We service press tooling at customers' plants, and our crews still move dies with borrowed forklifts. I want our own battery-powered transfer cart with a scissor lift: it carries a die along the line and raises it to the press or rack. The load is 2,000 kg, on pallets up to 1.6 x 0.8 m. The platform has to come down to 1.2 m or lower above the floor, reach at least 2.0 m, and make the full rise with a load in under a minute. Reckon on 50,000 laden lifts in its life. One technician runs it, walking alongside, at 20 m/min or better. It works indoors on level, often oily concrete, must turn round within a 4 m circle, and needs 70 mm of clearance for cable covers.

The carts go from site to site by truck and crane, so keep each one under 3,000 kg and within 2.5 m long and 2.4 m wide over everything. Our chargers are 48 V, 50 A, and a charge must last four hours of mixed work. If the power or a hose fails, the load stays up and the cart stays put, but we must still be able to tow it away. The lift should follow EN 1570-1. Our own people repair these on site, so parts must come out with ordinary tools.

We'll build 40 a year and want to stay under 25,000 euros each, parts and labour. We have a general fabrication and machine shop with welding and painting, and the usual outside suppliers for castings, forgings, mouldings, sheet work, gears, heat treatment, hydraulics and electronics.

---

**What the brief asks of the structure**

I take 2,575 kg for the empty cart. Laden, it weighs (2,575 + 2,000) x 9.81 = 44.9 kN, or 11.2 kN a wheel with a centred load. The hard cases are the first millimetres of a laden lift, turning on the spot, and a hose failure with the load raised.

**Raising a die without losing its footing**

1. *Two scissor stages.* For a rise of 800 mm, one stage with 1,250 mm arms starting at 8° would end at 51°, its supports only 783 mm apart. Two stages end at 27°, with 1,110 mm. Longer single arms would sweep the rear of the deck, where the pump unit lies. Two stages cost more pins, but keep the lift short.

2. *Range.* From 8° to 39.2°, the platform top goes from 1,064 to about 2,297 mm. An inductive switch ends the rise before the pistons reach their ends.

3. *Two hydraulic cylinders.* At 8° the platform moves 4.76 times as fast as the cylinders. Payload, platform and the frames' share come to about 23.9 kN, so the cylinders push 23.9 x 4.76 = 114 kN. Two 70 mm bores need 14.8 MPa for that; 60 mm bores would need 20 MPa, above the cylinders' 18 MPa rating. The pump motor's rated 15.5 MPa gives 119 kN. Screws of that force would cost more and need power to lower. Oil lowers by gravity, a check valve holds the load, and a burst valve sits in each cylinder's pressure port.

4. *Pump.* The cylinders extend 437 mm at 10.8 mm/s, which takes 40 s. They take 3.4 l from a 6 l tank.

**The joint that would bend its shaft**

5. *A fork at the rear stage joint.* I estimate 50 kN a side here when fully lowered. The inner and outer arms' middles are 80 mm apart, so a plain through shaft would see 50 kN x 80 mm = 4.0 kN m, about 1,000 MPa in its 34.4 mm waist. A bushed tube on two cheeks supports the shaft inside the inner arms too, and puts it in double shear.

6. *Arms.* S355 plate, 50 mm thick and 80 mm deep, welded into four frames. All their pivots are 35 mm, in dry composite bushes, so the scissor needs no greasing. Gaps between inner and outer arms are 30 mm, for fingers.

**Turning in 4 m without steering gear**

7. *A drive on each rear wheel; fixed front wheels.* A castor with a 400 mm wheel needs a swing circle wider than 400 mm, and a side beam is 186 mm wide inside. A steered axle adds kingpins, linkage and cost. So the cart steers by the difference of its two drives and scrubs its treads.

8. *Torque.* With equal wheel loads the cart turns about the middle of its idle axle. The driven treads scrub, using 0.74 of their grip for driving: 0.74 x (0.6 to 0.8) x 11.2 kN x 0.2 m = 1.0 to 1.3 kN m a wheel. Each motor gives 14 N m x 75 x 0.94 = 987 N m continuously and 1,790 N m at the controller's limit. The reducer bears 1,550 N m, or 2,300 in starting, and the coupling 2,350. The shaft's 55 mm end sees 55 MPa at the peak, before its keyway. Turning is therefore a job of seconds.

9. *Wheels.* 400 mm, with polyurethane rubber treads. The lowest points, the outer grease nipples, clear the floor by 82 mm; 350 mm wheels would leave 57. Each wheel has two 22212 spherical roller bearings. It slides onto its key and one M16 bolt clamps it, so the wheel itself needs no press.

10. *Brakes.* Spring-applied, 8 N m on each motor: 8 x 75 / 0.2 m = 3 kN a wheel, about 1.3 m/s² laden. One latching lever opens both for towing.

**Chassis, energy and controls**

11. *Chassis.* Two box beams carry the wheels between their 12 mm webs, under a 2 x 2 m deck. S235 plate suits 40 a year; a cast frame would need large patterns.

12. *Battery.* Four 12 V, 150 Ah lead-acid blocks weigh 176 kg. Lithium would save mass that the 3,000 kg limit doesn't need saved, and the price target decides against it.

13. *Control.* A radio handset for travel and lifting, a panel selector for lifting only. A second switch holds a raised cart to a quarter of its speed.

14. *Cables and hoses.* Each cable leaves the control box by a plug coded for its circuit. Service loops let the box draw out 400 mm and the battery case come right out. One hose runs to a tee, then a 1,000 mm hose rolls to each cylinder, never bent under R 100.

**How the pieces are made**

- Chassis plates, brackets and cases: laser-cut, bent where needed. Holes and threads stay in flat faces.
- Arms, lugs over 12 mm and fork plates: plasma-cut. Pivot eyes are drilled in line after welding, because weld distortion would otherwise misalign the bushes.
- Rails, tubes, curbs, spacers and posts: sawn from stock.
- Wheel cores and bearing housings: sand-cast, 160 and 320 a year, enough to repay simple patterns. The wheel has sloping dishes and a 28 mm web.
- Pins, shafts and rollers: turned from quenched and tempered 42CrMo4 bar and ground on their running faces. Wheel shafts are C45.
- Bought: motors, reducers, couplings, brakes, cylinders, power unit, bearings, bushes, batteries and controls.

**Order of assembly and service**

1. Weld and paint the chassis. Fit the outer housings, wheels, shafts, and inner housings on their shims.
2. Hang the geared motors, shim them into line with the wheels and tighten.
3. Bolt down the lift base, roll in the lower stage and pin it. Add the rear rail, props, switches and power unit.
4. Pin the cylinders, lower on the upper stage, push in the stage shafts and fit the platform.
5. Slide in the control box, then the battery case, both wired on the bench. Plug in, fill, bleed and set the four stop screws.

For service, two hinged props hold the platform: laden by their ends, empty by any step. Laden, each takes 23.9 kN / tan 37.6° = 31 kN, or 77 MPa of shear in its 16 mm screw; their welds and bolts have to be worked out and proof-loaded before anyone reaches under.

**Check against the brief**

- 2,000 kg: cylinder force suffices, with 4% in hand at rated pressure, before friction, and 134 / 114 = 1.18, or 18%, at the relief valve's 17.5 MPa to cover it; structure to be tested by proof load.
- Pallet 1.6 x 0.8 m: size met, 1,864 x 920 mm between the corner stops. Posts alone would let it slide out between them, so a welded curb, 30 mm high, closes each side, where the deck stands out 490 mm and no die crosses. Holding it at the ends is missed: timbers laid against the posts can be forgotten, so before release each end needs a bar that stays on the cart and locks between its posts. How it clears a die's way with the platform at a press, up to 2.3 m above the floor, has to be worked out.
- Height: met, 1,064 to 2,297 mm.
- Rise under a minute: met by calculation, 40 s.
- 50,000 lifts: to be tested. The weld of the upper cylinder beam on its arms is the weak spot; I estimate at least 175,000.
- 20 m/min: met with the lift lowered, 1,500 / 75 x 1.257 m = 25 m/min. One technician alongside: met, one handset drives, steers and lifts.
- 4 m circle: 3.6 m about the idle axle; to be tested on oily and dry floors.
- Clearance 70 mm: met, 82 mm.
- Size: met, 2,217 x 2,112 mm over tow lugs, alarm and lifting lugs.
- Under 3,000 kg: estimated 2,575 kg, to be weighed.
- Truck and crane: there are four lifting lugs, but their strength isn't shown. Their eyes stand only 22 mm outside the deck's edge, so the slings' angle or a spreader has to be worked out, with the lugs' welds, and the lugs proof-loaded.
- 48 V, 50 A chargers: the voltage matches; whether their plugs fit the cart's socket and bridge its two pilot contacts is still to be asked of the buyer. The 50 A charge fuse has nothing in hand for hours at 50 A, and needs a higher rating that still guards its 10 mm² cores. Four hours: to be tested; 80% of 7.2 kWh allows 1.4 kW on average.
- Holding after a failure, and towing: to be tested. Towing turns the reducers, so it must be slow: at 25 m/min the motors already turn at their rated 1,500 rpm. The tow lugs are at the rear only; a cart stranded with its rear against a press needs lugs at the front too.
- EN 1570-1: missed, and to be tested. Narrower wedges remain where arm tips meet pivots, deck and platform, and there is no skirt or trip bar. Before release, a bellows skirt from platform to deck must close off the scissor, with a flap to reach the props and the lowering valve; how it folds from about 1,560 to 330 mm under the rims, clear of the arms, has to be worked out.
- Repair with ordinary tools: met for box and battery case, and for the drives with the cart on stands, all bolted; to be tested for the wheels, whose bearings are tight on their shafts, and the scissor pins.
- 25,000 euros: not costed; suppliers' prices and shop hours have to be added up before release. Lead-acid blocks, no steering gear, stock sections and bought drives serve it.

Three more weaknesses stay open. Turning wears the driven treads; how many laden turns they last has to be tested. At full height the rollers stand only 193 mm behind the platform's middle, so a load centred further back pulls up on the front pivots. With a die's centre at the rear edge that is 19.6 kN x (1,000 - 193) / (775 + 193) = 16.3 kN. Where the roller tracks begin, this bends the platform by 16.3 kN x (775 + 130) mm = 14.8 kN m. Side rims 50 mm deep would see about 320 MPa, so they are S355 tubes 100 mm deep, 60 mm wide and 5 mm thick, which see about 135 MPa. Before release, arms, pivots, rollers and base bolts must be worked out and proof-loaded for it. About the nearer axle the empty cart's 25.3 kN, taken at its middle, outweighs a die at either end only 25.3 x 490 / (19.6 x 510) = 1.2 times. Safe loading across the ends is therefore missed: the cart needs feet to let down at that end before a die is loaded or drawn across it. Together they may bear 19.6 + 25.3 x 490 / 1,490 = 27.9 kN; their fixing, their reach to the floor from above the 70 mm clearance, and a switch that stops travel while they are down have to be worked out. The model below doesn't have the end bars, the bellows skirt with its flap, the feet, the front tow lugs or the higher-rated charge fuse.

design.py (build123d, millimetres) builds the pieces and their assembly, and ends with product, the parts list, where each made piece names the folder of its shop programs. Its other words: bodies: what moves as one, the first standing still; joins: how the copies of a body hold; joints: a tree, each at 0 in the pose drawn; stops: copies that meet at the end of a range; loops: pins that close a linkage; couples: gears, screws, belts and cables; rolls: how it runs on the floor; cables: drawn only; order: each copy with the way it comes from, and how far; show: about six seconds of the product at work; along: threaded on before the wire is fixed; carries: the load of its use; yearly: how many are made in a year; spec: the ratings, loads, sizes and flows of such a product; drives: what moves each axis; tools: tool points with their payload; unit: two parts of one bought reducer or screw. Part 1 of 5:

FILE: design.py
"""Battery transfer cart with a double scissor lift, 2 t. In the cart's own frame X runs across and Y along it; the battery end is the front."""
from math import asin, atan2, cos, degrees, dist, hypot, radians, sin, sqrt, tan

from build123d import *


# Chassis
DECK = 2000  # long and wide
DECK_TOP = 630
DECK_T = 12
DECK_UNDER = DECK_TOP - DECK_T
END_FACE = 995
END_T = 10
END_INSIDE = END_FACE - END_T
END_BOTTOM = 315
NOTCH_W, NOTCH_TOP = 850, 533
ARCH_FOOT, ARCH_CROWN, ARCH_TOP, ARCH_R = 720, 530, 452, 130
WEB_T = 12
WEB_BOTTOM = 95
WEB_STEP, WEB_TOE = 975, 850  # where the undercut begins and ends
OUTER_WEB, INNER_WEB = 990, 780  # the two faces of a side beam
BEAM_GAP = OUTER_WEB - INNER_WEB - 2 * WEB_T
BEAM_X = (OUTER_WEB + INNER_WEB) / 2
CLOSURE_T, CLOSURE_R, CLOSURE_RECESS = 8, 10, 12
NOSE_FOOT, NOSE_SLOPE = 100, 232
NOSE_ANGLE = degrees(atan2(END_BOTTOM - WEB_BOTTOM, WEB_STEP - WEB_TOE))
DIAPHRAGM_Y, SNIPE = 260, 20
CROSS_H, CROSS_W, CROSS_T = 100, 50, 6
RIB_L, RIB_H, RIB_T, RIB_X = (2 * END_INSIDE - 4 * CROSS_W) / 5, 80, 10, 325
CROSS_PITCH = RIB_L + CROSS_W
CROSS_YS = [(k - 1.5) * CROSS_PITCH for k in range(4)]
CABLE_WAY_Z = DECK_UNDER - CROSS_H / 2
LUG_T = 20
LIFTING_Y, LIFTING_DROP, LIFTING_OUT, LIFTING_R, LIFTING_HOLE = 785, 158, 32, 34, 32
TOW_XS, TOW_Z, TOW_OUT, TOW_R, TOW_HOLE = (-745, -615, 615, 745), 554, 90, 60, 46
COVER_D, COVER_T, COVER_RISE, COVER_EDGE = 275, 25, 58, 3
CAP_D, CAP_T, CAP_SPIGOT, CAP_POCKET = 90, 5, 8, 77
PRY_D, PRY_GAP = 84, 2  # a square step under the cap's rim takes two levers; its thin spigot lets go at about 3 kN
CABLE_HOLE = (-80, 540)  # in the deck
GROMMET_HOLE, GROMMET_BORE = 50, 40

# Wheel sets
WHEEL_D, WHEEL_W, TREAD_T = 400, 100, 35
CORE_D = WHEEL_D - 2 * TREAD_T
TREAD_EDGE = 6
CROWN_D, TREAD_LIP = 354, 6  # the core stands up under the tread
DISH_IN, DISH_OUT, DISH_DEPTH, DISH_SLOPE = 62, 130, 36, 8  # hub, 28 mm web and rim
AXLE_Y, AXLE_Z = 490, WHEEL_D / 2
BEARING_BORE, BEARING_D, BEARING_W = 60, 110, 28  # spherical roller bearing 22212
SEAL_BORE, SEAL_W = 75, 12
LIP_BORE, LIP_SEAL_W, LIP_RELIEF, LIP_RELIEF_DEPTH = 80, 8, 98, 2
SEAT_DEPTH = SEAL_W + 1 + BEARING_W
HOUSING_L = SEAT_DEPTH + WEB_T
HOUSING_D, HOUSING_FLANGE_D, HOUSING_FLANGE_T, HOUSING_BOLT_R = 130, 210, 19, 85
HOUSING_SHIM = 2  # under each inner housing, 0 to 4 thick to suit the welded beam
HOUSING_NOSE = SEAT_DEPTH - HOUSING_FLANGE_T
GREASE_Z, GREASE_ANGLE, GREASE_DEPTH = 28, 135, 10
PILOT_PLAY, ACCESS_D = 0.4, 22
OUTER_MOUTH = OUTER_WEB - HOUSING_L
INNER_MOUTH = INNER_WEB - HOUSING_SHIM + HOUSING_NOSE
HUB_OUT = OUTER_MOUTH - 3
WHEEL_SEAT, WHEEL_KEY = 65, (18, 11, 90, 7)  # key DIN 6885: wide, high, long, depth in the shaft
COUPLING_SEAT, COUPLING_KEY = 55, (16, 10, 80, 6)
KEY_CLEAR = 0.4
WHEEL_PLAY, CAP_PRESS, BEARING_FIT = 0.03, 0.08, 0.02  # a wheel slides onto its key; the end bolt clamps it against the collar
BEARING_FLOAT = 0.5  # behind each outer ring, set by the housing's shim
SHAFT_END = OUTER_WEB - WEB_T - 0.5  # a wheel shaft's lengths run inward from here
SEAT_START = SHAFT_END - HUB_OUT + 1
COLLAR_START = SHAFT_END - HUB_OUT + WHEEL_W
COLLAR_END = SHAFT_END - INNER_MOUTH + SEAL_W + 1
WHEEL_CLIP = (BEARING_BORE, 57, 2, 2.15, 5.8, 7.4, 6.3)  # circlip DIN 471: shaft, groove, thickness, groove's width, ring's width, lugs, gap
IDLE_SHAFT_L = COLLAR_END + BEARING_W + 7
WHEEL_KEY_AT = COLLAR_START - WHEEL_W / 2
SLEEVE_L, SLEEVE_BORE = OUTER_WEB - WEB_T - BEARING_W - HUB_OUT, BEARING_BORE + 0.1
END_WASHER_D, END_WASHER_T, END_THREAD_DEPTH, END_CORE, END_CORE_DEPTH = 72, 20, 38, 14, 44  # the washer bridges the shaft's end and passes the bolt's whole preload to the wheel

# Travel drives, one for each rear wheel; the cart steers by their difference
REDUCER_X, REDUCER_W, REDUCER_R, REDUCER_RATIO = 455, 200, 105, 75
REDUCER_FEET, REDUCER_FOOT_T, REDUCER_FOOT_W, REDUCER_BOLTS = 180, 22, 30, (165, 260)
REDUCER_SHIM, ALIGN_HOLE = 3, 18  # shims of 0 to 6 and wide holes bring a reducer into line with its wheel
REDUCER_NOSE, REDUCER_SHAFT = 180, 65
REDUCER_INPUT = Plane.XZ.offset(REDUCER_NOSE)  # its Z points at the motor
INPUT_BEARING_AT, INPUT_BEARING_D, INPUT_BEARING_W = 55, 62, 16
JOINT_X = 651
COUPLING_L, COUPLING_D, COUPLING_SLEEVE, COUPLING_FLANGE, COUPLING_BOLT_R, COUPLING_BOLTS = 90, 152, 94, 12, 62, 8
COUPLING_PILOT, SET_SCREW_AT, SET_SCREW_L = 78, 83, 10
SET_SCREW = Plane((-(COUPLING_SEAT + BEARING_FIT) / 2 - SET_SCREW_L, 0, SET_SCREW_AT), z_dir=(-1, 0, 0))  # opposite the key
SHAFT_GAP = 2
DRIVE_SHAFT_L = SHAFT_END - JOINT_X - SHAFT_GAP
COUPLING_SHOULDER = DRIVE_SHAFT_L - COUPLING_L + SHAFT_GAP
COUPLING_KEY_AT = (COUPLING_SHOULDER + DRIVE_SHAFT_L) / 2
REDUCER_REACH = JOINT_X - REDUCER_X
BED_W, BED_L, BED_T, BED_R = 230, 374, 12, 20
BED_Z = AXLE_Z + REDUCER_FEET + REDUCER_SHIM
MOTOR_FLANGE, MOTOR_FLANGE_T, MOTOR_BOLT_R, MOTOR_PILOT = 200, 12, 82.5, 130  # IEC B5
MOTOR_D, MOTOR_L, MOTOR_SHAFT, MOTOR_TAIL = 145, 340, 24, 14
MOTOR_STUDS = [(-20, 100, 110), (20, 100, 110)]
BRAKE_D, BRAKE_L, BRAKE_BOLT_R = 103, 43, 45

# Hand release of both brakes, for towing: a lever inside the rear arch pulls their stirrups by two Bowden cables
STIRRUP_AT, STIRRUP_T, STIRRUP_R, STIRRUP_W, STIRRUP_L, STIRRUP_EYE, STIRRUP_PIN = 28, 12, 54, 8, 145, 120, 6
ABUTMENT_H, ABUTMENT_T = 135, 4  # holds the cable's sheath, and stops the stirrup
STIRRUP_SWING = degrees(atan2(STIRRUP_AT - ABUTMENT_T, ABUTMENT_H) - asin(STIRRUP_T / 2 / hypot(STIRRUP_AT - ABUTMENT_T, ABUTMENT_H)))
RELEASE_AT, RELEASE_BOLTS, RELEASE_BASE, RELEASE_T, RELEASE_SWING = (830, 330), [(-30, 10), (55, 10)], (-45, 95, -55, 25), 4, 46
HANDLE_L, HANDLE_W, HANDLE_T, HANDLE_Z, HANDLE_PIN, HANDLE_EYE, HANDLE_STOP = 160, 16, 6, 9, 12, 20, 45
BOWDEN, BOWDEN_BEND, BOWDEN_ZS, CONTACT_AT = 5, 70, (27, 20), (80, -44, 13)

# Battery case and its hangers
CASE_W, CASE_L, CASE_H, CASE_T, CASE_R = 824, 560, 380, 4, 5
CASE_Y, CASE_Z = -675, 125
VENT_D, VENT_HOLE, VENT_PITCH, VENT_Z = 52, 44, 200, 198
AIR_SLOT, AIR_PITCH, AIR_SLOTS = (60, 8), 80, 6  # two rows low in the back wall and two in the lid, 56 cm2 in and out
INLET_Z, INLET_PITCH, OUTLET_PITCH = 55, 24, 300
LID_T, LID_R, LID_SKIRT, LID_GAP = 1.5, 1, 22, 1
LID_LUG, LID_LUG_L, LID_LUG_T = 25, 40, 6
SKID_W, SKID_H, SKID_T, SKID_PITCH = 50, 30, 2.5, 225
PLUG_HEAD, PLUG_DEPTH = 5, 17  # of the skids' plugs
HANGER_W, HANGER_H, HANGER_T, HANGER_X = 160, 60, 8, 425
LEDGE_IN, LEDGE_OUT, LEDGE_L, LEDGE_T = 300, 495, 620, 10
HANGER_YS = (-END_INSIDE + HANGER_W / 2, -460)
CASE_BOLT_X, CASE_BOLT_PITCH, BOLT_PAD, BOLT_PAD_T = 380, 400, 50, 12
GUIDE_W, GUIDE_L, GUIDE_T, GUIDE_LEAD, GUIDE_PLAY = 40, 270, 12, 100, 1.5  # lead the case to its seat
BACK_STOP_W, BACK_STOP_H, BACK_STOP_X = 60, 40, 350
CELL_W, CELL_L, CELL_H, CELL_GAP = 172, 485, 240, 6  # 12 V 150 Ah block
CELL_PITCH = CELL_W + CELL_GAP
FENCE_LEG, FENCE_T, FENCE_LONG, FENCE_SHORT = 20, 3, 680, 300
PACKING_T = 8  # foam in the gaps takes up the blocks' tolerance
FUSE_BOLTS = 110
POLE_X, POLE_Y, POLE_H = 45, 195, 18
CLAMP_W, CLAMP_H, CLAMP_T, CLAMP_BOLT_X = 60, 30, 6, 384
CLAMP_L = 2 * CLAMP_BOLT_X + 30
FOAM_W, FOAM_L, FOAM_T, FOAM_SQUEEZED = 50, 680, 10, 7
CLEAT_LEG, CLEAT_T, CLEAT_L = 45, 8, 60
CASE_SOCKET_Z = 325
HANGER_L, SKID_L = DECK_UNDER - CASE_Z, CASE_L - 2 * (CASE_T + CASE_R)
CELL_TOP = CASE_Z + CASE_T + CELL_H
CLAMP_Z = CELL_TOP + FOAM_SQUEEZED
CASE_LOOP = (-160, -260, 140)  # of the battery cables: down, up and bottom

# Control box and its cradle
BOX_W, BOX_L, BOX_H, BOX_T, BOX_R = 536, 430, 238, 2, 2
BOX_Y, BOX_Z = 765, 170
BOX_FRONT, BOX_BACK = BOX_Y + BOX_L / 2, BOX_Y - BOX_L / 2
POST, POST_T, POST_X = 30, 3, 275
RAIL_W, RAIL_H, RAIL_T, RAIL_L = 40, 55, 5, 440
POST_L = DECK_UNDER - BOX_Z + RAIL_T
BOX_BOLTS = (500, 300)
RAIL_HOLE, RAIL_HOLE_AT = 9, (33, 365)
BOX_DRAW = 400  # for service; a runner's toe under each rail holds the box's back down, and then meets a stop
RUNNER_X, RUNNER_W, RUNNER_T, RUNNER_PAD_T, RUNNER_YS = 215, 30, 12, 8, (580, 910)
TOE_Y, TOE_L, TOE_OUT, BOX_STOP, BOX_STOP_T = 400, 30, 50, 30, 12
PANEL_Z, PANEL_PITCH = 300, 106
DISCONNECT_X, GAUGE_X, STOP_X, KEY_X = [(1.5 - k) * PANEL_PITCH for k in range(4)]
SELECTOR_Z, COLLAR_H, GAUGE_L, GAUGE_STUDS = 358, 11, 45, 24
BLOCK_DEPTH = 48
BUTTON_HOLE, GAUGE_HOLE = 22.3, 52.4  # IEC 60947-5-1 panel hole
SOCKET_AT, SOCKET_BOLTS, SOCKET_HOLE, SOCKET_OFFSET, SOCKET_FOOT = (245, 196), 24, 14, 23, 7  # the charging socket reaches across the post
CONVERTER_AT, CONVERTER_BOLTS = (818, 312), 134
BOX_LID_BOLTS, CASE_LID_BOLTS = (BOX_W - 2 * BOX_T - LID_LUG, 300), (CASE_W - 2 * CASE_T - LID_LUG, 400)
OUTLET_STEP, POWER_ROW, SIGNAL_ROW = 54, 300, 350  # the sockets in the back wall
BATTERY, POWER, CHARGE, SIGNAL, WIRE = 12, 9, 6, 6, 3  # single cores of 35, 16 and 10 mm2, control cable of 2 x 1 to 6 x 0.34 mm2, 1.5 mm2 wire
POWER_XS, SIGNAL_XS = [(2 * k - 3) * OUTLET_STEP for k in range(4)], [(k - 3.5) * OUTLET_STEP for k in range(8)]
SOCKET_BACK, SOCKET_SEAT, SOCKET_NOSE, POLE_PITCH, CODE_DEPTH = 20, 5, 14, 18, 10
POWER_THREAD, POWER_HOLE, POWER_FLATS, POWER_PLUG_L, SIGNAL_NOSE, SIGNAL_PLUG_L = 40, 40.3, 46, 70, 12, 50
# The angle between a socket's two keys; a plug enters only the socket of its own circuit, and only one way round
CODES = {"Power": 40, "Pump": 80, "Left motor": 120, "Right motor": 160, "Signal": 40, "Valve": 65, "Brake": 90, "Top switch": 115, "Bottom switch": 140, "Release": 165}
BOX_LOOP = (430, 320, 115)  # down, up and bottom: the box draws out with its plugs in
AERIAL_X = 235
DOOR, DOOR_WINDOW, DOOR_BOLTS, DOOR_Z = (360, 156), (300, 130), (332, 120), 304  # in the left wall
MOUNT_W, MOUNT_L, MOUNT_T, MOUNT_Y, MOUNT_BOLTS, STANDOFF_H = 470, 300, 5, 745, (440, 270), 12
MOUNT_TOP = BOX_Z + STANDOFF_H + MOUNT_T
FOOT_T = 5  # of the bought modules
CONTROLLER_AT, CONTROLLER_BOLTS = (-90, 690), (180, 100)
CONTROLLER_STUDS, CONTROLLER_H = [(k - 2.5) * 26 for k in range(6)], 55  # left motor, right motor, B+, B
CONTACTOR_ATS, CONTACTOR_BOLTS, CONTACTOR_H = [(55, 690), (125, 690)], 84, 75  # main, pump
RECEIVER_AT, RECEIVER_BOLTS = (197, 740), 170
CONTROL_FUSE_AT, CONTROL_FUSE_BOLTS, CONTROL_FUSE_STUDS, CONTROL_FUSE_H = (-208, 805), 64, 30, 18
CHARGE_FUSE_AT = (145, 815)  # in a like holder
STUD_H = 14
BOARD_W, BOARD_L, BOARD_T, BOARD_AT, BOARD_BOLTS = 260, 100, 2, (-50, 828), (124, 56)
BOARD_TOP = BOX_Z + 2 * STANDOFF_H + BOARD_T
PLUG_ROW, PLUG_H = 42, 12
PLUGS = {"valve": (-75, -PLUG_ROW), "top switch": (-45, -PLUG_ROW), "bottom switch": (-15, -PLUG_ROW),
         "front alarm": (15, -PLUG_ROW), "rear alarm": (40, -PLUG_ROW), "release": (60, -PLUG_ROW), "controller": (88, -PLUG_ROW),
         "mode": (-110, PLUG_ROW), "selector": (-80, PLUG_ROW), "stop": (-58, PLUG_ROW), "main coil": (-35, PLUG_ROW), "pump coil": (-5, PLUG_ROW),
         "receiver": (45, PLUG_ROW), "supply": (85, PLUG_ROW), "charger": (108, PLUG_ROW)}
HANDSET, HANDSET_AT = (70, 170, 40), (850, 450)  # parked inside the rear arch
ALARM_Z, ALARM_D, ALARM_BOLTS, ALARM_HOLE, ALARM_GRIP = 570, 88, 72, 14, 16

# Scissor
ARM_L, ARM_H, ARM_TIP_R, ARM_TAPER = 1250, 80, 30, 110
ARM_T, MAIN_EYE_R = 50, 36
POSE, LOWEST = 14.1, 8  # the arms' angle
PIN_D, PIN_PLAY, PIN_HEAD, PIN_HEAD_H, PIN_TAIL = 35, 0.08, 45, 6, 5
PIN_FLAT, KEEPER_W, KEEPER_L, KEEPER_PLAY = 18.5, 12, 25, 0.3  # a block beside the head's flat keeps a pin from turning in its lugs
PIN_CLIP = (PIN_D, 33, 1.5, 1.6, 3.9, 5.6, 5)
BUSH_D, BUSH_L, BUSH_LIP_D, BUSH_LIP, CENTRE_PRESS = 39, 26, 47, 2, 0.05  # flanged bush ISO 3547
BUSH_DRILL = BUSH_D - 0.5  # leaves stock for honing
CENTRE_HEAD, CENTRE_HEAD_H = 48, 3
CENTRE_NECK, NECK_GAP = 38.5, 3  # across the gap between the arms
SHAFT_WAIST, WAIST_L = 34.4, 410  # the painted middle of a through shaft passes the bushes
END_PLAY, FORK_PLAY = 0.5, 1.25
WASHER_T = 5  # a shim pack under every circlip takes up the plates' and welds' tolerance
OUTER_ARM, FINGER_GAP = 330, 30  # beside the arms, and where a cross member closes on them, EN 1570-1
INNER_ARM = OUTER_ARM - FINGER_GAP - ARM_T
ARM_FACE = OUTER_ARM + ARM_T
NECK_END = ARM_T + FINGER_GAP - BUSH_LIP - NECK_GAP  # from a centre pin's head
TUBE_W, TUBE_H, TUBE_T = 80, 50, 5
LOWER_INNER_TUBE, UPPER_OUTER_TUBE, UPPER_INNER_TUBE = 470, 495, -110  # along the arm from its centre pin
FORK_BAR, FORK_BAR_W, FORK_BAR_T = 312, 160, 25
FORK_TILT = 2 * LOWEST  # the bar lies parallel to the two inner arms that close on it
CHEEK_T, CHEEK_HEEL, CHEEK_TOE, CHEEK_NECK = 30, 50, (-40, -22), 44  # the rear stage joint passes 50 kN a side when fully lowered; a fork puts its shaft in double shear
CHEEK_X, CHEEK_COPE = INNER_ARM - FINGER_GAP - CHEEK_T, 5
FORK_TUBE_D, FORK_TUBE_T, FORK_TUBE_L, FORK_SEAT = 2 * ARM_TIP_R, 12, 2 * (INNER_ARM - 5), 33  # carries the fork's bushes; it ends within the inner arms' round tips
LOWER_PUSH, UPPER_PUSH, SADDLE = (100, 70, 12), (120, 60, 10), 5  # the cylinder beams' width, height and wall, and how far their lugs reach round the corners
LOWER_BEAM, UPPER_BEAM = -535, 295  # the upper one's weld on the arm sees about 125 MPa of range with the rated load
BARREL_EYE, ROD_EYE = (90, -15), (-110, 40)  # from the beam's middle, along and across the arm
BARREL_LUG_R, ROD_LUG_R = 32, 38
EAR_T = 12
EAR_GAP = ARM_T + 2 * (BUSH_LIP + FORK_PLAY)
PIVOT_BACK, PIVOT_R, PIVOT_TOE, PIVOT_HEEL = 75, 30, 40, 45
CYLINDER_D, CYLINDER_BORE, ROD_D = 85, 70, 40
CYLINDER_X = INNER_ARM - FINGER_GAP - CYLINDER_D / 2
CLOSED, STROKE = 675, 460
EYE_D, EYE_W, EYE_NECK, CYLINDER_BASE, CYLINDER_HEAD, PISTON_L = 70, ARM_T, 39, 20, 55, 45
BARREL_L = CLOSED - EYE_NECK - 12
PORT_AT, VENT_AT, PORT_TIP, PORT_D, PORT_PITCH, PORT_DEPTH, OIL_WAY = 63, 565, 52.5, 21, 1.814, 12, 8  # G 1/2
PISTON_AT = BARREL_L - CYLINDER_HEAD - STROKE - PISTON_L
ROLLER_D, ROLLER_W, ROLLER_BORE, ROLLER_CROWN = 55, 30, 39, 500
GUARD_PLAY = 1.5  # what keeps a roller on its track is welded last, over a gauge
SPACER_D, SPACER_T, PROP_SLEEVE, SHORT_SPACER = 45, 4.5, 30, 12
ROLLER_XS = [face + BUSH_LIP + spacer + 2 * END_PLAY for face, spacer in ((INNER_ARM + ARM_T, PROP_SLEEVE), (ARM_FACE, SHORT_SPACER))]  # lower, upper
LONG_SPACER = ROLLER_XS[1] - ROLLER_XS[0] - END_PLAY
ROLLER_CLIP = ROLLER_XS[1] + ROLLER_W + END_PLAY + WASHER_T
STAGE_CLIP = ARM_FACE + BUSH_LIP + END_PLAY + WASHER_T
CENTRE_GRIP = STAGE_CLIP - INNER_ARM
EAR_GRIP = 2 * EAR_T + EAR_GAP + END_PLAY + WASHER_T
BOSS_W, BOSS_H, STOP_SCREW_L, STOP_HEAD = 45, 42, 45, 12.5  # each stage closes onto two stop screws of its own
STOP_TILT = 2 * LOWEST  # square to the inner arm as it lands

# Lift base
BASE_L, BASE_W, FLAT_T = 1800, 900, 10
TRACK_H, TRACK_W, TRACK_T = 65, 40, 6
BASE_HOLE, BASE_HOLE_PITCH, BASE_HOLE_DROP = 14, 1640, 16
BASE_FLOOR, BASE_RAIL_L = DECK_TOP + FLAT_T, BASE_L - 2 * FLAT_T
END_RAIL = FLAT_T + TRACK_H
END_RAIL_BOLTS, END_RAIL_BOLT_Y, END_RAIL_HOLES, END_RAIL_HOLE = 420, 855, 36, 14
PIVOT_Y, PIVOT_Z = -775, BASE_FLOOR + TRACK_H / 2
TIE_W = BASE_W - 20
PIVOT_TIE, MIDDLE_TIE, PUMP_BED = (-825, -715), (-105, -5), (600, 825)  # from and to
TIE_BOLTS = {PIVOT_TIE: (360, -790), MIDDLE_TIE: (400, -55), PUMP_BED: (END_RAIL_BOLTS, 780)}  # pitch and place
PAD_W, PAD_L, PAD_Y = 130, 350, 325
STRIP_W, STRIP_T = 40, (TRACK_H - ROLLER_D) / 2  # the lower rollers' track
HOLD_W, HOLD_H = 10, 8  # a bar on each rail's top flange keeps the lower roller shaft down
PROP_X = ROLLER_XS[0] - END_PLAY - PROP_SLEEVE / 2
PROP_Y, PROP_T, PROP_HUB, PROP_NECK, PROP_PIN = 560, 25, 25, 60, 16
PROP_L, PROP_STEP, PROP_STEPS, PROP_TIP = 322, 70, 3, 5  # a prop laid over short of the top catches by its next step
PROP_HOLE, PROP_GAP = PROP_PIN + 0.25, PROP_T + 2 * END_PLAY
BRACKET_W, BRACKET_L, BRACKET_BOLTS = 104, 95, (80, 65)  # butts on the pump bed, in line with the prop
BRACKET_Y = PUMP_BED[0] - BRACKET_L / 2
SWITCH_X, TOP_SWITCH_Y, BOTTOM_SWITCH_Y = 120, 130, 510  # the top switch looks across the cart, the bottom one forward
SWITCH_BRACKET_W, SWITCH_BRACKET_T, SWITCH_BRACKET_R, SWITCH_FOOT, SWITCH_BOLTS, SWITCH_FOOT_BOLT = 48, 4, 5, 52, 24, 38
SWITCH_D, SWITCH_L, SWITCH_REACH, SWITCH_GAP = 18, 65, 26, 4
FLAG_L, FLAG_DROP, FLAG_T = 90, 40, 6  # on the lower inner frame; it slides across the top switch's face 17 mm before the pistons' end, and stays there
TEE_Y, TEE_H, TEE_PORT, TEE_ELBOW, ELBOW = -400, 30, 50, (60, 35), 30
HOSE, HOSE_BEND, HOSE_LOOP, FERRULE = 15, 100, 150, 45  # DN6 two-wire hose, its least radius, and the radius of the cylinders' loops
CLIP_YS, CLIP_REACH, CLIP_W, CLIP_T = (260, 440), 20, 15, 1
PUMP_X, PUMP_Y, PUMP_Z, BLOCK_W, BLOCK_L, BLOCK_H = 25, 760, 760, 70, 160, 140
PUMP_MOTOR_D, PUMP_MOTOR_L, TANK_L, TANK_H = 110, 240, 240, 165
PUMP_BRACKET_W, PUMP_BRACKET_T, PUMP_BRACKET_R, PUMP_FOOT, PUMP_BOLTS, PUMP_BOLT_Z, PUMP_FOOT_BOLT = 66, 8, 10, 62, 40, 730, 42
PUMP_FACE = PUMP_Y - BLOCK_L / 2
PUMP_SPIGOT, PUMP_SPIGOT_L, PUMP_FLANGE, PUMP_FLANGE_T, TIE_SCREWS, TANK_END = 80, 10, 128, 8, (108, 108), 18
VALVE_Y, VALVE_THREAD, VALVE_DEPTH = -40, 20, 12
OUTLET_Z, OUTLET_OUT, OUTLET_DROP = 40, 42, 16  # the pressure port's elbow
PUMP_STUDS = [(y, PUMP_MOTOR_D / 2 + STUD_H, 175) for y in (-18, 18)]

# Platform
TOP_L, TOP_W, TOP_T = 2000, 1020, 6
RIM_W, RIM_H, RIM_T, RIM_HOLES, RIM_HOLE = 60, 100, 5, 600, 16  # deep enough for a die whose centre is at the rear edge
CURB_W, CURB_H = 10, 30  # keeps a pallet from sliding off sideways
JOIST, JOIST_T, JOIST_L = 50, 4, TOP_W - 2 * RIM_W
JOIST_YS = (PIVOT_Y - PIVOT_BACK - JOIST / 2, 675)
MIDDLE_JOIST_YS, MIDDLE_JOIST_H = (-290, -20), 30  # solid and shallow, for the finger gap over the arms
TOP_TRACK, TOP_TRACK_W, TOP_TRACK_T = (130, 520), 60, 10
TOP_TRACK_L, TOP_RISE = TOP_TRACK[1] - TOP_TRACK[0], ROLLER_D / 2 + TOP_TRACK_T
GUARD_LEG, GUARD_T = 40, 4  # an angle under each upper roller keeps the platform down
STUB_D, STUB_L = 25, 35
CORNER_POST_H, CORNER_SCREW_Z, CORNER_SCREW_OUT = 90, 68, 10
CORNER_THREAD, CORNER_CORE = 14, (6.8, 18)

# Tapped holes are drawn at their major diameter
CLEAR = {3: 3.4, 5: 5.5, 6: 6.6, 8: 9, 10: 11, 12: 13.5, 16: 17.5}
CLINCH_HOLE = {3: 4.2, 6: 8.7}
PANEL_THREAD, PANEL_LEAD, PANEL_HOLE = 20, 1.5, 20.3  # M20 x 1.5
WASHER_M10, WASHER_M12 = 4, 5  # thick and hardened, to span the wide holes
EDGE = 1  # lead-in chamfer


def on_arm(centre, angle, along, across=0):
    """The place (y, z) of a point of an arm that stands at that angle."""
    a = radians(angle)
    return centre[0] + along * cos(a) - across * sin(a), centre[1] + along * sin(a) + across * cos(a)


def linkage(angle):
    """The lower and upper centre pins and the cylinders' two eyes at an angle of the arms."""
    lower = on_arm((PIVOT_Y, PIVOT_Z), angle, ARM_L / 2)
    upper = (lower[0], lower[1] + ARM_L * sin(radians(angle)))
    return lower, upper, on_arm(lower, angle, LOWER_BEAM + BARREL_EYE[0], BARREL_EYE[1]), on_arm(upper, -angle, UPPER_BEAM + ROD_EYE[0], ROD_EYE[1])


LOWER_CENTRE, UPPER_CENTRE, BARREL_PIN, ROD_PIN = linkage(POSE)
ROLLER_Y, STAGE_Z = on_arm(LOWER_CENTRE, POSE, ARM_L / 2)
TOP_Z = 2 * STAGE_Z - PIVOT_Z
TOP_UNDER = TOP_Z + TOP_RISE
CYLINDER_L = dist(BARREL_PIN, ROD_PIN)
CYLINDER_ANGLE = degrees(atan2(ROD_PIN[1] - BARREL_PIN[1], ROD_PIN[0] - BARREL_PIN[0]))
LIFT_RANGE = (dist(*linkage(LOWEST)[2:]) - CYLINDER_L, CLOSED + STROKE - CYLINDER_L)
TRIP = min((a / 100 for a in range(3000, 4500)), key=lambda a: abs((PIVOT_Y + ARM_L * cos(radians(a)) - TOP_SWITCH_Y) * sin(radians(a)) - FLAG_DROP))
LIFT_TOP = dist(*linkage(TRIP)[2:]) - CYLINDER_L  # where the top switch ends the rise

FOOT = (Align.CENTER, Align.CENTER, Align.MIN)
HEAD = (Align.CENTER, Align.CENTER, Align.MAX)
STAND = (Align.CENTER, Align.MIN)
CORNER = (Align.MIN, Align.MIN)
SIDES = (1, -1)


# Patterns

def mirrored(points):
    """An outline from its right half."""
    return points + [(-x, y) for x, y in reversed(points)]


def pair(pitch, y=0):
    return [(side * pitch / 2, y) for side in SIDES]


def grid(pitches, x=0, y=0):
    return [(x + i * pitches[0] / 2, y + j * pitches[1] / 2) for j in SIDES for i in SIDES]


def circle_of(radius, count, start=0):
    return [(radius * cos(radians(start + k * 360 / count)), radius * sin(radians(start + k * 360 / count))) for k in range(count)]


BRACKET_SCREWS = [place for side in SIDES for place in grid(BRACKET_BOLTS, side * PROP_X, BRACKET_Y)]
PUMP_SCREWS = [(PUMP_X + x, y) for x, y in pair(PUMP_BOLTS, PUMP_FACE - PUMP_FOOT_BOLT)]
CLIP_SCREWS = [(PUMP_X - CLIP_REACH, y) for y in CLIP_YS]
SWITCH_SCREWS = [(SWITCH_X + SWITCH_FOOT_BOLT, TOP_SWITCH_Y + y) for y, _ in pair(SWITCH_BOLTS)] + [(SWITCH_X + x, y) for x, y in pair(SWITCH_BOLTS, BOTTOM_SWITCH_Y - SWITCH_FOOT_BOLT)]
RELEASE_SCREWS = [(RELEASE_AT[0] - x, RELEASE_AT[1] + y) for x, y in RELEASE_BOLTS]
RUNNER_SCREWS = [place for y in RUNNER_YS for place in pair(2 * RUNNER_X, y)]
COUPLING_HOLES = circle_of(COUPLING_BOLT_R, COUPLING_BOLTS, 180 / COUPLING_BOLTS)
SMALL_SOCKETS = [(x, SIGNAL_ROW) for x in [*SIGNAL_XS, AERIAL_X]]
SOCKET_SCREWS = [(0, y) for y, _ in pair(SOCKET_BOLTS)]
MODULE_SCREWS = [*grid(CONTROLLER_BOLTS, *CONTROLLER_AT), *[(x, y + side * CONTACTOR_BOLTS / 2) for x, y in CONTACTOR_ATS for side in SIDES],
                 *[(x, y + side * pitch / 2) for (x, y), pitch in ((RECEIVER_AT, RECEIVER_BOLTS), (CONTROL_FUSE_AT, CONTROL_FUSE_BOLTS), (CHARGE_FUSE_AT, CONTROL_FUSE_BOLTS))
                   for side in SIDES]]
BOARD_HOLES = [(k * BOARD_BOLTS[0], side * BOARD_BOLTS[1] / 2) for k in (-1, 0, 1) for side in SIDES]
BOARD_SCREWS = [(BOARD_AT[0] + x, BOARD_AT[1] + y) for x, y in BOARD_HOLES]


# Features that several pieces share

def rims(part, diameter, *heights):
    """The circular edges of that diameter at those heights."""
    return [e for e in part.edges().filter_by(GeomType.CIRCLE) if abs(2 * e.radius - diameter) < 1e-3 and any(abs(e.arc_center.Z - z) < 1e-3 for z in heights)]


def tangent(point, centre, radius, side):
    """Where a line from the point touches the circle."""
    dx, dy = point[0] - centre[0], point[1] - centre[1]
    a = atan2(dy, dx) + side * atan2(sqrt(dx * dx + dy * dy - radius * radius), radius)
    return centre[0] + radius * cos(a), centre[1] + radius * sin(a)


def ear(root, centre, radius, hole, thickness, saddle=None):
    """A lug: its root, listed anticlockwise, runs out in tangents to a round eye. A saddle fits a cylinder beam of that section."""
    with BuildPart() as lug:
        with BuildSketch():
            with BuildLine():
                start, end = tangent(root[0], centre, radius, -1), tangent(root[-1], centre, radius, 1)
                Polyline(start, *root, end)
                TangentArc(end, start, tangent=Vector(end) - Vector(root[-1]))
            make_face()
            with Locations(centre):
                Circle(hole / 2, mode=Mode.SUBTRACT)
            if saddle:
                RectangleRounded(*saddle[:2], 1.5 * saddle[2], mode=Mode.SUBTRACT)
        extrude(amount=thickness, dir=(0, 0, 1))
    return lug.part


def flat(width, length, thickness, holes=()):
    """A rectangular plate with groups of holes: (diameter, places)."""
    with BuildPart() as plate:
        with BuildSketch():
            Rectangle(width, length)
            for diameter, places in holes:
                with Locations(*places):
                    Circle(diameter / 2, mode=Mode.SUBTRACT)
        extrude(amount=thickness)
    return plate.part


def ring(outside, inside, length):
    with BuildPart() as sleeve:
        with BuildSketch():
            Circle(outside / 2)
            Circle(inside / 2, mode=Mode.SUBTRACT)
        extrude(amount=length)
    return sleeve.part


def hollow_section(width, height, wall, length):
    with BuildPart() as tube:
        with BuildSketch():
            RectangleRounded(width, height, 1.5 * wall)
            RectangleRounded(width - 2 * wall, height - 2 * wall, 0.5 * wall, mode=Mode.SUBTRACT)
        extrude(amount=length)
    return tube.part


def channel(width, height, wall, length):
    with BuildPart() as section:
        with BuildSketch():
            Rectangle(width, height, align=STAND)
            with Locations((0, wall)):
                Rectangle(width - 2 * wall, height, align=STAND, mode=Mode.SUBTRACT)
        extrude(amount=length)
    return section.part


def angle_bar(width, height, wall, length):
    with BuildPart() as section:
        with BuildSketch():
            Rectangle(width, wall, align=CORNER)
            Rectangle(wall, height, align=CORNER)
        extrude(amount=length)
    return section.part


def flange(thickness, radius, width, leg, angle=90, wider=0):
    """A bend and its leg, rising from the edge x = 0 of a sheet that lies on z = 0."""
    axis = Axis((0, 0, radius + thickness), (0, -1, 0))
    with BuildPart() as bent:
        with BuildSketch(Plane.YZ):
            Rectangle(width, thickness, align=STAND)
        revolve(axis=axis, revolution_arc=angle)
        end = Plane(Vertex(0, 0, 0).rotate(axis, angle).center(), (0, 1, 0), (cos(radians(angle)), 0, sin(radians(angle))))
        with BuildSketch(end):
            Rectangle(width, thickness, align=STAND)
        extrude(amount=leg)
        if wider:
            with BuildSketch(end.offset(thickness)):
                Rectangle(width + 2 * wider, thickness, align=STAND)
            extrude(amount=leg - thickness)
    return bent.part


def trough(width, length, height, thickness, radius):
    """A sheet bent to a U; its walls stand across Y."""
    corner = radius + thickness
    with BuildPart() as sheet:
        Box(width, length - 2 * corner, thickness, align=FOOT)
        with PolarLocations(length / 2 - corner, 2, 90):
            add(flange(thickness, radius, width, height - corner))
    return sheet.part


def tray(width, length, height, thickness, radius):
    """A sheet with four walls, which close to 0.3 at the corners."""
    corner, relief = radius + thickness, thickness
    with BuildPart() as sheet:
        Box(width - 2 * corner, length - 2 * corner, thickness, align=FOOT)
        with PolarLocations(length / 2 - corner, 2, 90):
            add(flange(thickness, radius, width - 2 * (corner + relief), height - corner, wider=radius + relief - 0.3))
        with PolarLocations(width / 2 - corner, 2):
            add(flange(thickness, radius, length - 2 * (corner + relief), height - corner, wider=radius + relief - 0.3))
    return sheet.part


def keyway(key, seat, middle):
    """The pocket for a parallel key on the +X side of a shaft."""
    with BuildPart() as pocket:
        with BuildSketch(Plane.YZ.offset(seat / 2 - key[3])):
            with Locations((0, middle)):
                SlotOverall(key[2], key[0], rotation=90)
        extrude(amount=key[1])
    return pocket.part


def hub_depth(key, seat):
    """From the axis to the floor of a hub's keyway."""
    return seat / 2 - key[3] + key[1] + KEY_CLEAR


# Chassis

def make_front_deck():
    length = DECK / 2 + CROSS_YS[2]
    middle = (length - DECK) / 2
    bolts = [(x, y - middle) for tie in (PIVOT_TIE, MIDDLE_TIE) for x, y in pair(*TIE_BOLTS[tie])]
    tapped = [(x, y - middle) for x, y in [(0, TEE_Y), *SWITCH_SCREWS[:2]]]
    return flat(DECK, length, DECK_T, [(CLEAR[16], bolts), (8, tapped)])


def make_rear_deck():
    length = DECK / 2 - CROSS_YS[2]
    middle = (DECK - length) / 2
    holes = [(CLEAR[16], pair(*TIE_BOLTS[PUMP_BED]) + pair(END_RAIL_BOLTS, END_RAIL_BOLT_Y)), (GROMMET_HOLE, [CABLE_HOLE]),
             (10, BRACKET_SCREWS + PUMP_SCREWS), (8, SWITCH_SCREWS[2:]), (6, CLIP_SCREWS)]
    return flat(DECK, length, DECK_T, [(d, [(x, y - middle) for x, y in places]) for d, places in holes])


def web(screw_angle, access):
    with BuildPart() as plate:
        with BuildSketch():
            Polygon(*mirrored([(WEB_TOE, WEB_BOTTOM), (WEB_STEP, END_BOTTOM), (END_INSIDE, END_BOTTOM), (END_INSIDE, DECK_UNDER)]), align=None)
            with Locations(*pair(2 * AXLE_Y, AXLE_Z)):
                Circle((HOUSING_D + PILOT_PLAY) / 2, mode=Mode.SUBTRACT)
                with PolarLocations(HOUSING_BOLT_R, 4, screw_angle):
                    Circle(10 / 2, mode=Mode.SUBTRACT)
                if access:
                    with PolarLocations(HOUSING_BOLT_R, 4, screw_angle + 45):
                        Circle(ACCESS_D / 2, mode=Mode.SUBTRACT)  # for the driver, to the outer housing's screws
            if access:
                with Locations(*RELEASE_SCREWS):
                    Circle(8 / 2, mode=Mode.SUBTRACT)
        extrude(amount=WEB_T)
    return plate.part


def make_outer_web():
    return web(45, False)


def make_inner_web():
    return web(0, True)


def end_plate(opening, rounded=0):
    with BuildPart() as plate:
        with BuildSketch() as outline:
            Polygon(*mirrored([*opening, (DECK / 2, END_BOTTOM), (DECK / 2, DECK_UNDER)]), align=None)
            if rounded:
                fillet([v for v in outline.vertices() if abs(v.X) < INNER_WEB], rounded)
            with Locations((0, ALARM_Z)):
                Circle(ALARM_HOLE / 2, mode=Mode.SUBTRACT)
            with Locations(*pair(ALARM_BOLTS, ALARM_Z)):
                Circle(5 / 2, mode=Mode.SUBTRACT)
        extrude(amount=END_T)
    return plate.part


def make_front_plate():
    return end_plate([(NOTCH_W / 2, NOTCH_TOP), (NOTCH_W / 2, END_BOTTOM)])


def make_rear_plate():
    return end_plate([(ARCH_CROWN, ARCH_TOP), (ARCH_FOOT, END_BOTTOM)], ARCH_R)


def make_beam_nose():
    with BuildPart() as nose:
        Box(NOSE_FOOT, BEAM_GAP, CLOSURE_T, align=(Align.MAX, Align.CENTER, Align.MIN))
        add(flange(CLOSURE_T, CLOSURE_R, BEAM_GAP, NOSE_SLOPE, NOSE_ANGLE))
    return nose.part


def make_beam_floor():
    return flat(BEAM_GAP, 2 * DIAPHRAGM_Y + 4 * CLOSURE_T, CLOSURE_T)


def sniped(width, height, thickness):
    """A rib that hangs from y = 0, its top corners cut away to clear the seams."""
    with BuildPart() as rib:
        with BuildSketch() as outline:
            Rectangle(width, height, align=(Align.CENTER, Align.MAX))
            chamfer(outline.vertices().group_by(Axis.Y)[-1], SNIPE)
        extrude(amount=thickness / 2, both=True)
    return rib.part


def make_diaphragm():
    return sniped(BEAM_GAP, DECK_UNDER - WEB_BOTTOM - CLOSURE_RECESS - CLOSURE_T, CLOSURE_T)


def make_deck_rib():
    return sniped(RIB_L, RIB_H, RIB_T)


def make_cross_beam():
    with BuildPart() as beam:
        add(channel(CROSS_H, CROSS_W, CROSS_T, 2 * INNER_WEB))
        with Locations(Plane.XZ * Pos(0, INNER_WEB)):
            Hole(GROMMET_HOLE / 2)
    return beam.part


def make_lifting_lug():
    drop = LIFTING_R + 2
    return ear([(LIFTING_OUT / 3, 0), (0, 0), (0, -LIFTING_DROP), (LIFTING_OUT / 2, -LIFTING_DROP)], (LIFTING_OUT, -drop), LIFTING_R, LIFTING_HOLE, LUG_T)


def make_tow_lug():
    return ear([(0, TOW_R), (0, -TOW_R)], (TOW_OUT, 0), TOW_R, TOW_HOLE, LUG_T)


def make_round_cover():
    with BuildPart() as cover:
        Cylinder(COVER_D / 2, COVER_T, align=FOOT)
        chamfer(rims(cover, COVER_D, COVER_T), COVER_EDGE)
        with Locations((-COVER_RISE, 0, COVER_T)):
            Hole(LIP_BORE / 2)
    return cover.part


def make_battery_hanger():
    return channel(HANGER_W, HANGER_H, HANGER_T, HANGER_L)


def make_battery_ledge():
    x = CASE_BOLT_X - (LEDGE_IN + LEDGE_OUT) / 2
    return flat(LEDGE_OUT - LEDGE_IN, LEDGE_L, LEDGE_T, [(ALIGN_HOLE, [(x, side * CASE_BOLT_PITCH / 2) for side in SIDES])])


def make_battery_guide():
    """The case runs along x = 0; the taper starts flush with the hanger."""
    with BuildPart() as guide:
        with BuildSketch():
            Polygon((HANGER_X - CASE_W / 2 - GUIDE_PLAY, 0), (GUIDE_W, 0), (GUIDE_W, GUIDE_L), (0, GUIDE_L), (0, GUIDE_LEAD), align=None)
        extrude(amount=GUIDE_T / 2, both=True)
    return guide.part


def make_battery_stop():
    return flat(BACK_STOP_W, BACK_STOP_H, GUIDE_T)


def make_box_hanger():
    return hollow_section(POST, POST, POST_T, POST_L)


def make_box_rail():
    with BuildPart() as rail:
        add(angle_bar(RAIL_W, RAIL_H, RAIL_T, RAIL_L))
        with Locations(*[Plane.XZ * Pos(POST_X - BOX_BOLTS[0] / 2, (RAIL_L + side * BOX_BOLTS[1]) / 2) for side in SIDES]):
            Hole(CLEAR[6] / 2)
        with Locations(Plane.YZ * Pos(*RAIL_HOLE_AT)):
            Hole(RAIL_HOLE / 2)
    return rail.part


def make_box_stop():
    return flat(BOX_STOP, BOX_STOP, BOX_STOP_T)


def make_drive_bed():
    with BuildPart() as bed:
        add(trough(BED_W, BED_L, DECK_UNDER - BED_Z, BED_T, BED_R))
        with Locations(*grid(REDUCER_BOLTS)):
            Cylinder(ALIGN_HOLE / 2, BED_T, align=FOOT, mode=Mode.SUBTRACT)
    return bed.part


def make_reducer_shim():
    return flat(REDUCER_W, REDUCER_FOOT_W, REDUCER_SHIM, [(CLEAR[12], pair(REDUCER_BOLTS[0]))])


# Wheel sets

def wheel_blank():
    """The wheel's core before it is bored."""
    with BuildPart() as core:
        Cylinder(CORE_D / 2, WHEEL_W)
        Cylinder(CROWN_D / 2, WHEEL_W - 2 * TREAD_LIP)
        with BuildSketch(Plane.XZ) as dishes:
            floor = WHEEL_W / 2 - DISH_DEPTH
            Polygon((DISH_IN, WHEEL_W / 2), (DISH_IN + DISH_SLOPE, floor), (DISH_OUT - DISH_SLOPE, floor), (DISH_OUT, WHEEL_W / 2), align=None)
            fillet(dishes.vertices().group_by(Axis.Y)[0], DISH_SLOPE)
            mirror(about=Plane.XZ)
        revolve(axis=Axis.Z, mode=Mode.SUBTRACT)
    return core.part


def make_wheel_core():
    with BuildPart() as core:
        add(wheel_blank())
        Hole(WHEEL_SEAT / 2)
        chamfer(rims(core, WHEEL_SEAT, WHEEL_W / 2, -WHEEL_W / 2), EDGE)
        Box(hub_depth(WHEEL_KEY, WHEEL_SEAT), WHEEL_KEY[0], WHEEL_W, align=(Align.MIN, Align.CENTER, Align.CENTER), mode=Mode.SUBTRACT)
    return core.part


def make_wheel_tread():
    with BuildPart() as tread:
        with BuildSketch(Plane.XZ) as section:
            Polygon((CORE_D / 2, -WHEEL_W / 2), (WHEEL_D / 2, -WHEEL_W / 2), (WHEEL_D / 2, WHEEL_W / 2), (CORE_D / 2, WHEEL_W / 2), align=None)
            fillet(section.vertices().group_by(Axis.X)[-1], TREAD_EDGE)
        revolve(axis=Axis.Z)
        Cylinder(CROWN_D / 2, WHEEL_W - 2 * TREAD_LIP, mode=Mode.SUBTRACT)
    return tread.part


def clip_groove(clip):
    return ring(clip[0] + 2, clip[1], clip[3])


def wheel_shaft(tail):
    """From the outer end: bearing seat, wheel seat, collar, and the steps (diameter, end) of the tail, the first a bearing seat."""
    seat = BEARING_BORE + BEARING_FIT
    steps = [(seat, SEAT_START), (WHEEL_SEAT - WHEEL_PLAY, COLLAR_START), (SEAL_BORE, COLLAR_END), *tail]
    with BuildPart() as shaft:
        for (diameter, end), start in zip(steps, [0] + [step[1] for step in steps]):
            with BuildSketch(Plane.XY.offset(start)):
                Circle(diameter / 2)
            extrude(amount=end - start)
        chamfer(rims(shaft, seat, 0) + rims(shaft, WHEEL_SEAT - WHEEL_PLAY, SEAT_START) + rims(shaft, SEAL_BORE, COLLAR_END), EDGE)
        chamfer([edge for diameter, end in tail for edge in rims(shaft, diameter, end)], EDGE)
        with Locations((0, 0, COLLAR_END + BEARING_W)):
            add(clip_groove(WHEEL_CLIP), mode=Mode.SUBTRACT)
        add(keyway(WHEEL_KEY, WHEEL_SEAT, WHEEL_KEY_AT), mode=Mode.SUBTRACT)
        Cylinder(16 / 2, END_THREAD_DEPTH, align=FOOT, mode=Mode.SUBTRACT)
        Cylinder(END_CORE / 2, END_CORE_DEPTH, align=FOOT, mode=Mode.SUBTRACT)
    return shaft.part


def make_idle_shaft():
    return wheel_shaft([(BEARING_BORE + BEARING_FIT, IDLE_SHAFT_L)])


def make_drive_shaft():
    with BuildPart() as shaft:
        add(wheel_shaft([(BEARING_BORE + BEARING_FIT, COUPLING_SHOULDER), (COUPLING_SEAT + BEARING_FIT, DRIVE_SHAFT_L)]))
        add(keyway(COUPLING_KEY, COUPLING_SEAT, COUPLING_KEY_AT), mode=Mode.SUBTRACT)
    return shaft.part


def make_seal_sleeve():
    with BuildPart() as sleeve:
        add(ring(SEAL_BORE, SLEEVE_BORE, SLEEVE_L))
        chamfer(rims(sleeve, SEAL_BORE, SLEEVE_L), EDGE)
    return sleeve.part


def make_end_washer():
    return ring(END_WASHER_D, CLEAR[16], END_WASHER_T)

def make_bearing_housing():
    with BuildPart() as housing:
        Cylinder(HOUSING_D / 2, HOUSING_L, align=FOOT)
        with Locations((0, 0, HOUSING_NOSE)):
            Cylinder(HOUSING_FLANGE_D / 2, HOUSING_FLANGE_T, align=FOOT)
        for diameter, depth in ((BEARING_D, SEAT_DEPTH + BEARING_FLOAT), (LIP_RELIEF, SEAT_DEPTH + LIP_RELIEF_DEPTH), (LIP_BORE, HOUSING_L)):
            Cylinder(diameter / 2, depth, align=FOOT, mode=Mode.SUBTRACT)
        chamfer(rims(housing, HOUSING_D, 0, HOUSING_L) + rims(housing, BEARING_D, 0) + rims(housing, LIP_BORE, HOUSING_L), EDGE)
        with PolarLocations(HOUSING_BOLT_R, 4):
            Hole(CLEAR[10] / 2)
        with Locations(Rot(0, 0, GREASE_ANGLE) * Location((HOUSING_FLANGE_D / 2, 0, GREASE_Z), (0, 90, 0))):
            Hole(6 / 2, GREASE_DEPTH)
            Hole(5 / 2, (HOUSING_FLANGE_D - LIP_RELIEF) / 2)
    return housing.part


def make_housing_shim():
    with BuildPart() as shim:
        add(ring(HOUSING_FLANGE_D, HOUSING_D + 1, HOUSING_SHIM))
        with PolarLocations(HOUSING_BOLT_R, 4):
            Hole(CLEAR[10] / 2)
    return shim.part


def make_hub_cap():
    with BuildPart() as cap:
        Cylinder(PRY_D / 2, PRY_GAP, align=FOOT)
        with Locations((0, 0, CAP_T)):
            Cylinder(CAP_D / 2, CAP_T - PRY_GAP, align=HEAD)
        Cylinder((LIP_BORE + CAP_PRESS) / 2, CAP_SPIGOT, align=HEAD)
        Cylinder(CAP_POCKET / 2, CAP_SPIGOT, align=HEAD, mode=Mode.SUBTRACT)
        chamfer(rims(cap, CAP_D, CAP_T), EDGE)
        chamfer(rims(cap, LIP_BORE + CAP_PRESS, -CAP_SPIGOT), EDGE / 2)
    return cap.part


# Lift base

def make_base_rail():
    with BuildPart() as rail:
        add(channel(TRACK_H, TRACK_W, TRACK_T, BASE_RAIL_L))
        with Locations(*[Plane.XZ * Pos(-BASE_HOLE_DROP, BASE_RAIL_L / 2 + z) for z, _ in pair(BASE_HOLE_PITCH)]):
            Hole(BASE_HOLE / 2)
    return rail.part


def make_front_rail():
    return angle_bar(END_RAIL, END_RAIL, FLAT_T, BASE_W)


def make_rear_rail():
    with BuildPart() as rail:
        add(make_front_rail())
        with Locations(*[Plane.XZ * Pos(BASE_L / 2 - END_RAIL_BOLT_Y, BASE_W / 2 + x) for x, _ in pair(END_RAIL_BOLTS)]):
            Hole(CLEAR[16] / 2)
        with Locations(*[Plane.YZ * Pos(PIVOT_Z - DECK_TOP - FLAT_T, BASE_W / 2 + x) for x, _ in pair(END_RAIL_HOLES)]):
            Hole(END_RAIL_HOLE / 2)
    return rail.part


def tie(span, holes=()):
    middle = sum(span) / 2
    return flat(TIE_W, span[1] - span[0], FLAT_T, [(d, [(x, y - middle) for x, y in places]) for d, places in [(CLEAR[16], pair(*TIE_BOLTS[span])), *holes]])


def make_pivot_tie():
    return tie(PIVOT_TIE)


def make_middle_tie():
    return tie(MIDDLE_TIE)


def make_pump_bed():
    return tie(PUMP_BED, [(CLEAR[10], PUMP_SCREWS)])


def make_track_pad():
    return flat(PAD_W, PAD_L, FLAT_T)


def make_wear_strip():
    return flat(STRIP_W, PAD_L, STRIP_T)


def make_shaft_guard():
    return flat(HOLD_W, HOLD_H, PAD_L)


def pivot_lug(height):
    """Its pin stands so high above its foot."""
    return ear([(-PIVOT_BACK, PIVOT_HEEL - height), (-PIVOT_BACK, -height), (PIVOT_TOE, -height)], (0, 0), PIVOT_R, PIN_D, EAR_T)


def make_pivot_lug():
    return pivot_lug(PIVOT_Z - BASE_FLOOR)


def make_prop():
    """Lies stowed, with its teeth up. Laid over, its end or the face of a tooth meets the sleeve on the roller shaft."""
    half = PIVOT_Z - BASE_FLOOR
    faces = [PROP_L - k * PROP_STEP for k in range(1, PROP_STEPS + 1)]
    teeth = [point for x in faces for point in ((x + PROP_STEP - PROP_TIP, half), (x + PROP_STEP - PROP_TIP - half, 0), (x, 0), (x, half))]
    return ear([(PROP_NECK, -half), (PROP_L, -half), (PROP_L, half), *teeth, (PROP_NECK, half)], (0, 0), PROP_HUB, PROP_HOLE, PROP_T)


def make_prop_bracket():
    return flat(BRACKET_W, BRACKET_L, FLAT_T, [(CLEAR[10], grid(BRACKET_BOLTS))])


def make_prop_lug():
    foot = [(BRACKET_Y - PROP_Y + end * (BRACKET_L / 2 - EAR_T / 2), BASE_FLOOR - PIVOT_Z) for end in (-1, 1)]
    return ear(foot, (0, 0), PROP_HUB, PROP_HOLE, EAR_T)


def bent_bracket(width, foot, height, thickness, radius, foot_holes, wall_holes):
    """The foot runs toward -X. Holes: (diameter, places); the foot's are measured from the wall's outer face."""
    corner = thickness + radius
    with BuildPart() as bracket:
        Box(foot - corner, width, thickness, align=(Align.MAX, Align.CENTER, Align.MIN))
        add(flange(thickness, radius, width, height - corner))
        with Locations(*[(corner - back, y) for y, back in foot_holes[1]]):
            Hole(foot_holes[0] / 2)
        with Locations(*[Plane.YZ * Pos(*place) for place in wall_holes[1]]):
            Hole(wall_holes[0] / 2)
    return bracket.part


def make_switch_bracket():
    height = PIVOT_Z - DECK_TOP
    return bent_bracket(SWITCH_BRACKET_W, SWITCH_FOOT, height + SWITCH_D, SWITCH_BRACKET_T, SWITCH_BRACKET_R,
                        (CLEAR[8], pair(SWITCH_BOLTS, SWITCH_FOOT_BOLT)), (SWITCH_D + 0.5, [(0, height)]))


def make_pump_bracket():
    return bent_bracket(PUMP_BRACKET_W, PUMP_FOOT, PUMP_Z - BASE_FLOOR, PUMP_BRACKET_T, PUMP_BRACKET_R,
                        (CLEAR[10], pair(PUMP_BOLTS, PUMP_FOOT_BOLT)), (CLEAR[10], pair(PUMP_BOLTS, PUMP_BOLT_Z - BASE_FLOOR)))


# Scissor

def scissor_arm(tip_radii):
    """Tapers to a round tip at each end, the one on +X first."""
    with BuildPart() as arm:
        with BuildSketch():
            with BuildLine():
                for end, radius in zip(SIDES, tip_radii):
                    shoulder = (end * (ARM_L / 2 - ARM_TAPER), ARM_H / 2)
                    tip = tangent(shoulder, (end * ARM_L / 2, 0), radius, -end)
                    Polyline((0, ARM_H / 2), shoulder, tip)
                    ThreePointArc(tip, (end * (ARM_L / 2 + radius), 0), (tip[0], -tip[1]))
                    Polyline((tip[0], -tip[1]), (shoulder[0], -ARM_H / 2), (0, -ARM_H / 2))
            make_face()
        extrude(amount=ARM_T, dir=(0, 0, 1))
        with GridLocations(ARM_L / 2, 0, 3, 1):
            Hole(BUSH_D / 2)
        chamfer(rims(arm, BUSH_D, 0, ARM_T), BUSH_LIP)  # clears the bush's bend
    return arm.part


def make_main_arm():
    return scissor_arm((MAIN_EYE_R, ARM_TIP_R))


def make_arm():
    return scissor_arm((ARM_TIP_R, ARM_TIP_R))


def make_outer_tube():
    return hollow_section(TUBE_W, TUBE_H, TUBE_T, 2 * OUTER_ARM)


def make_inner_tube():
    return hollow_section(TUBE_W, TUBE_H, TUBE_T, 2 * INNER_ARM)


def make_fork_bar():
    return flat(FORK_BAR_W, 2 * OUTER_ARM, FORK_BAR_T)


def make_fork_cheek():
    """Lies in the frame of the fork bar, whose rear edge and underside it clasps; its far end is a saddle for the fork tube."""
    tube, edge, face = on_arm((0, 0), FORK_TILT, ARM_L / 2 - FORK_BAR), FORK_BAR_W / 2, FORK_BAR_T / 2
    with BuildPart() as cheek:
        with BuildSketch() as outline:
            Polygon((edge, face), (edge, -face), (CHEEK_TOE[0], -face), CHEEK_TOE, (edge, -CHEEK_HEEL), *[on_arm(tube, FORK_TILT, 0, -side * CHEEK_NECK / 2) for side in SIDES], align=None)
            with Locations(tube):
                Circle(FORK_TUBE_D / 2, mode=Mode.SUBTRACT)
            fillet(outline.vertices().sort_by(Axis.X)[-2:], 2)
            with Locations((edge, -face)):
                Circle(CHEEK_COPE, mode=Mode.SUBTRACT)  # clears the bar's corner
        extrude(amount=CHEEK_T, dir=(0, 0, 1))
    return cheek.part


def make_fork_tube():
    with BuildPart() as tube:
        add(ring(FORK_TUBE_D, FORK_TUBE_D - 2 * FORK_TUBE_T, FORK_TUBE_L))
        with Locations(Plane.XY.offset(FORK_SEAT), Plane.YX.offset(FORK_SEAT - FORK_TUBE_L)):
            Cylinder(BUSH_D / 2, FORK_SEAT, align=HEAD, mode=Mode.SUBTRACT)
            Cone(BUSH_DRILL / 2, 0, 0.3 * BUSH_DRILL, align=FOOT, mode=Mode.SUBTRACT)  # the drill's point
        chamfer(rims(tube, BUSH_D, 0, FORK_TUBE_L), EDGE)
    return tube.part


def make_switch_flag():
    """Its root, x = 0, is welded to the flat of the cross tube's rear face."""
    root = TUBE_H / 2 - 1.5 * TUBE_T
    with BuildPart() as flag:
        with BuildSketch() as outline:
            Polygon((0, root), (0, -root), (FLAG_DROP - root, -FLAG_DROP), (FLAG_L, -FLAG_DROP), (FLAG_L, 0), align=None)
            fillet([corner for corner in outline.vertices() if corner.X > 0], FLAG_T)
        extrude(amount=FLAG_T, dir=(0, 0, 1))
    return flag.part


def make_lower_beam():
    return hollow_section(*LOWER_PUSH, 2 * OUTER_ARM)


def make_upper_beam():
    return hollow_section(*UPPER_PUSH, 2 * INNER_ARM)


def make_barrel_lug():
    width, height, _ = LOWER_PUSH
    return ear([(width / 2 - SADDLE, side * (height / 2 - 2)) for side in SIDES], BARREL_EYE, BARREL_LUG_R, PIN_D, EAR_T, LOWER_PUSH)
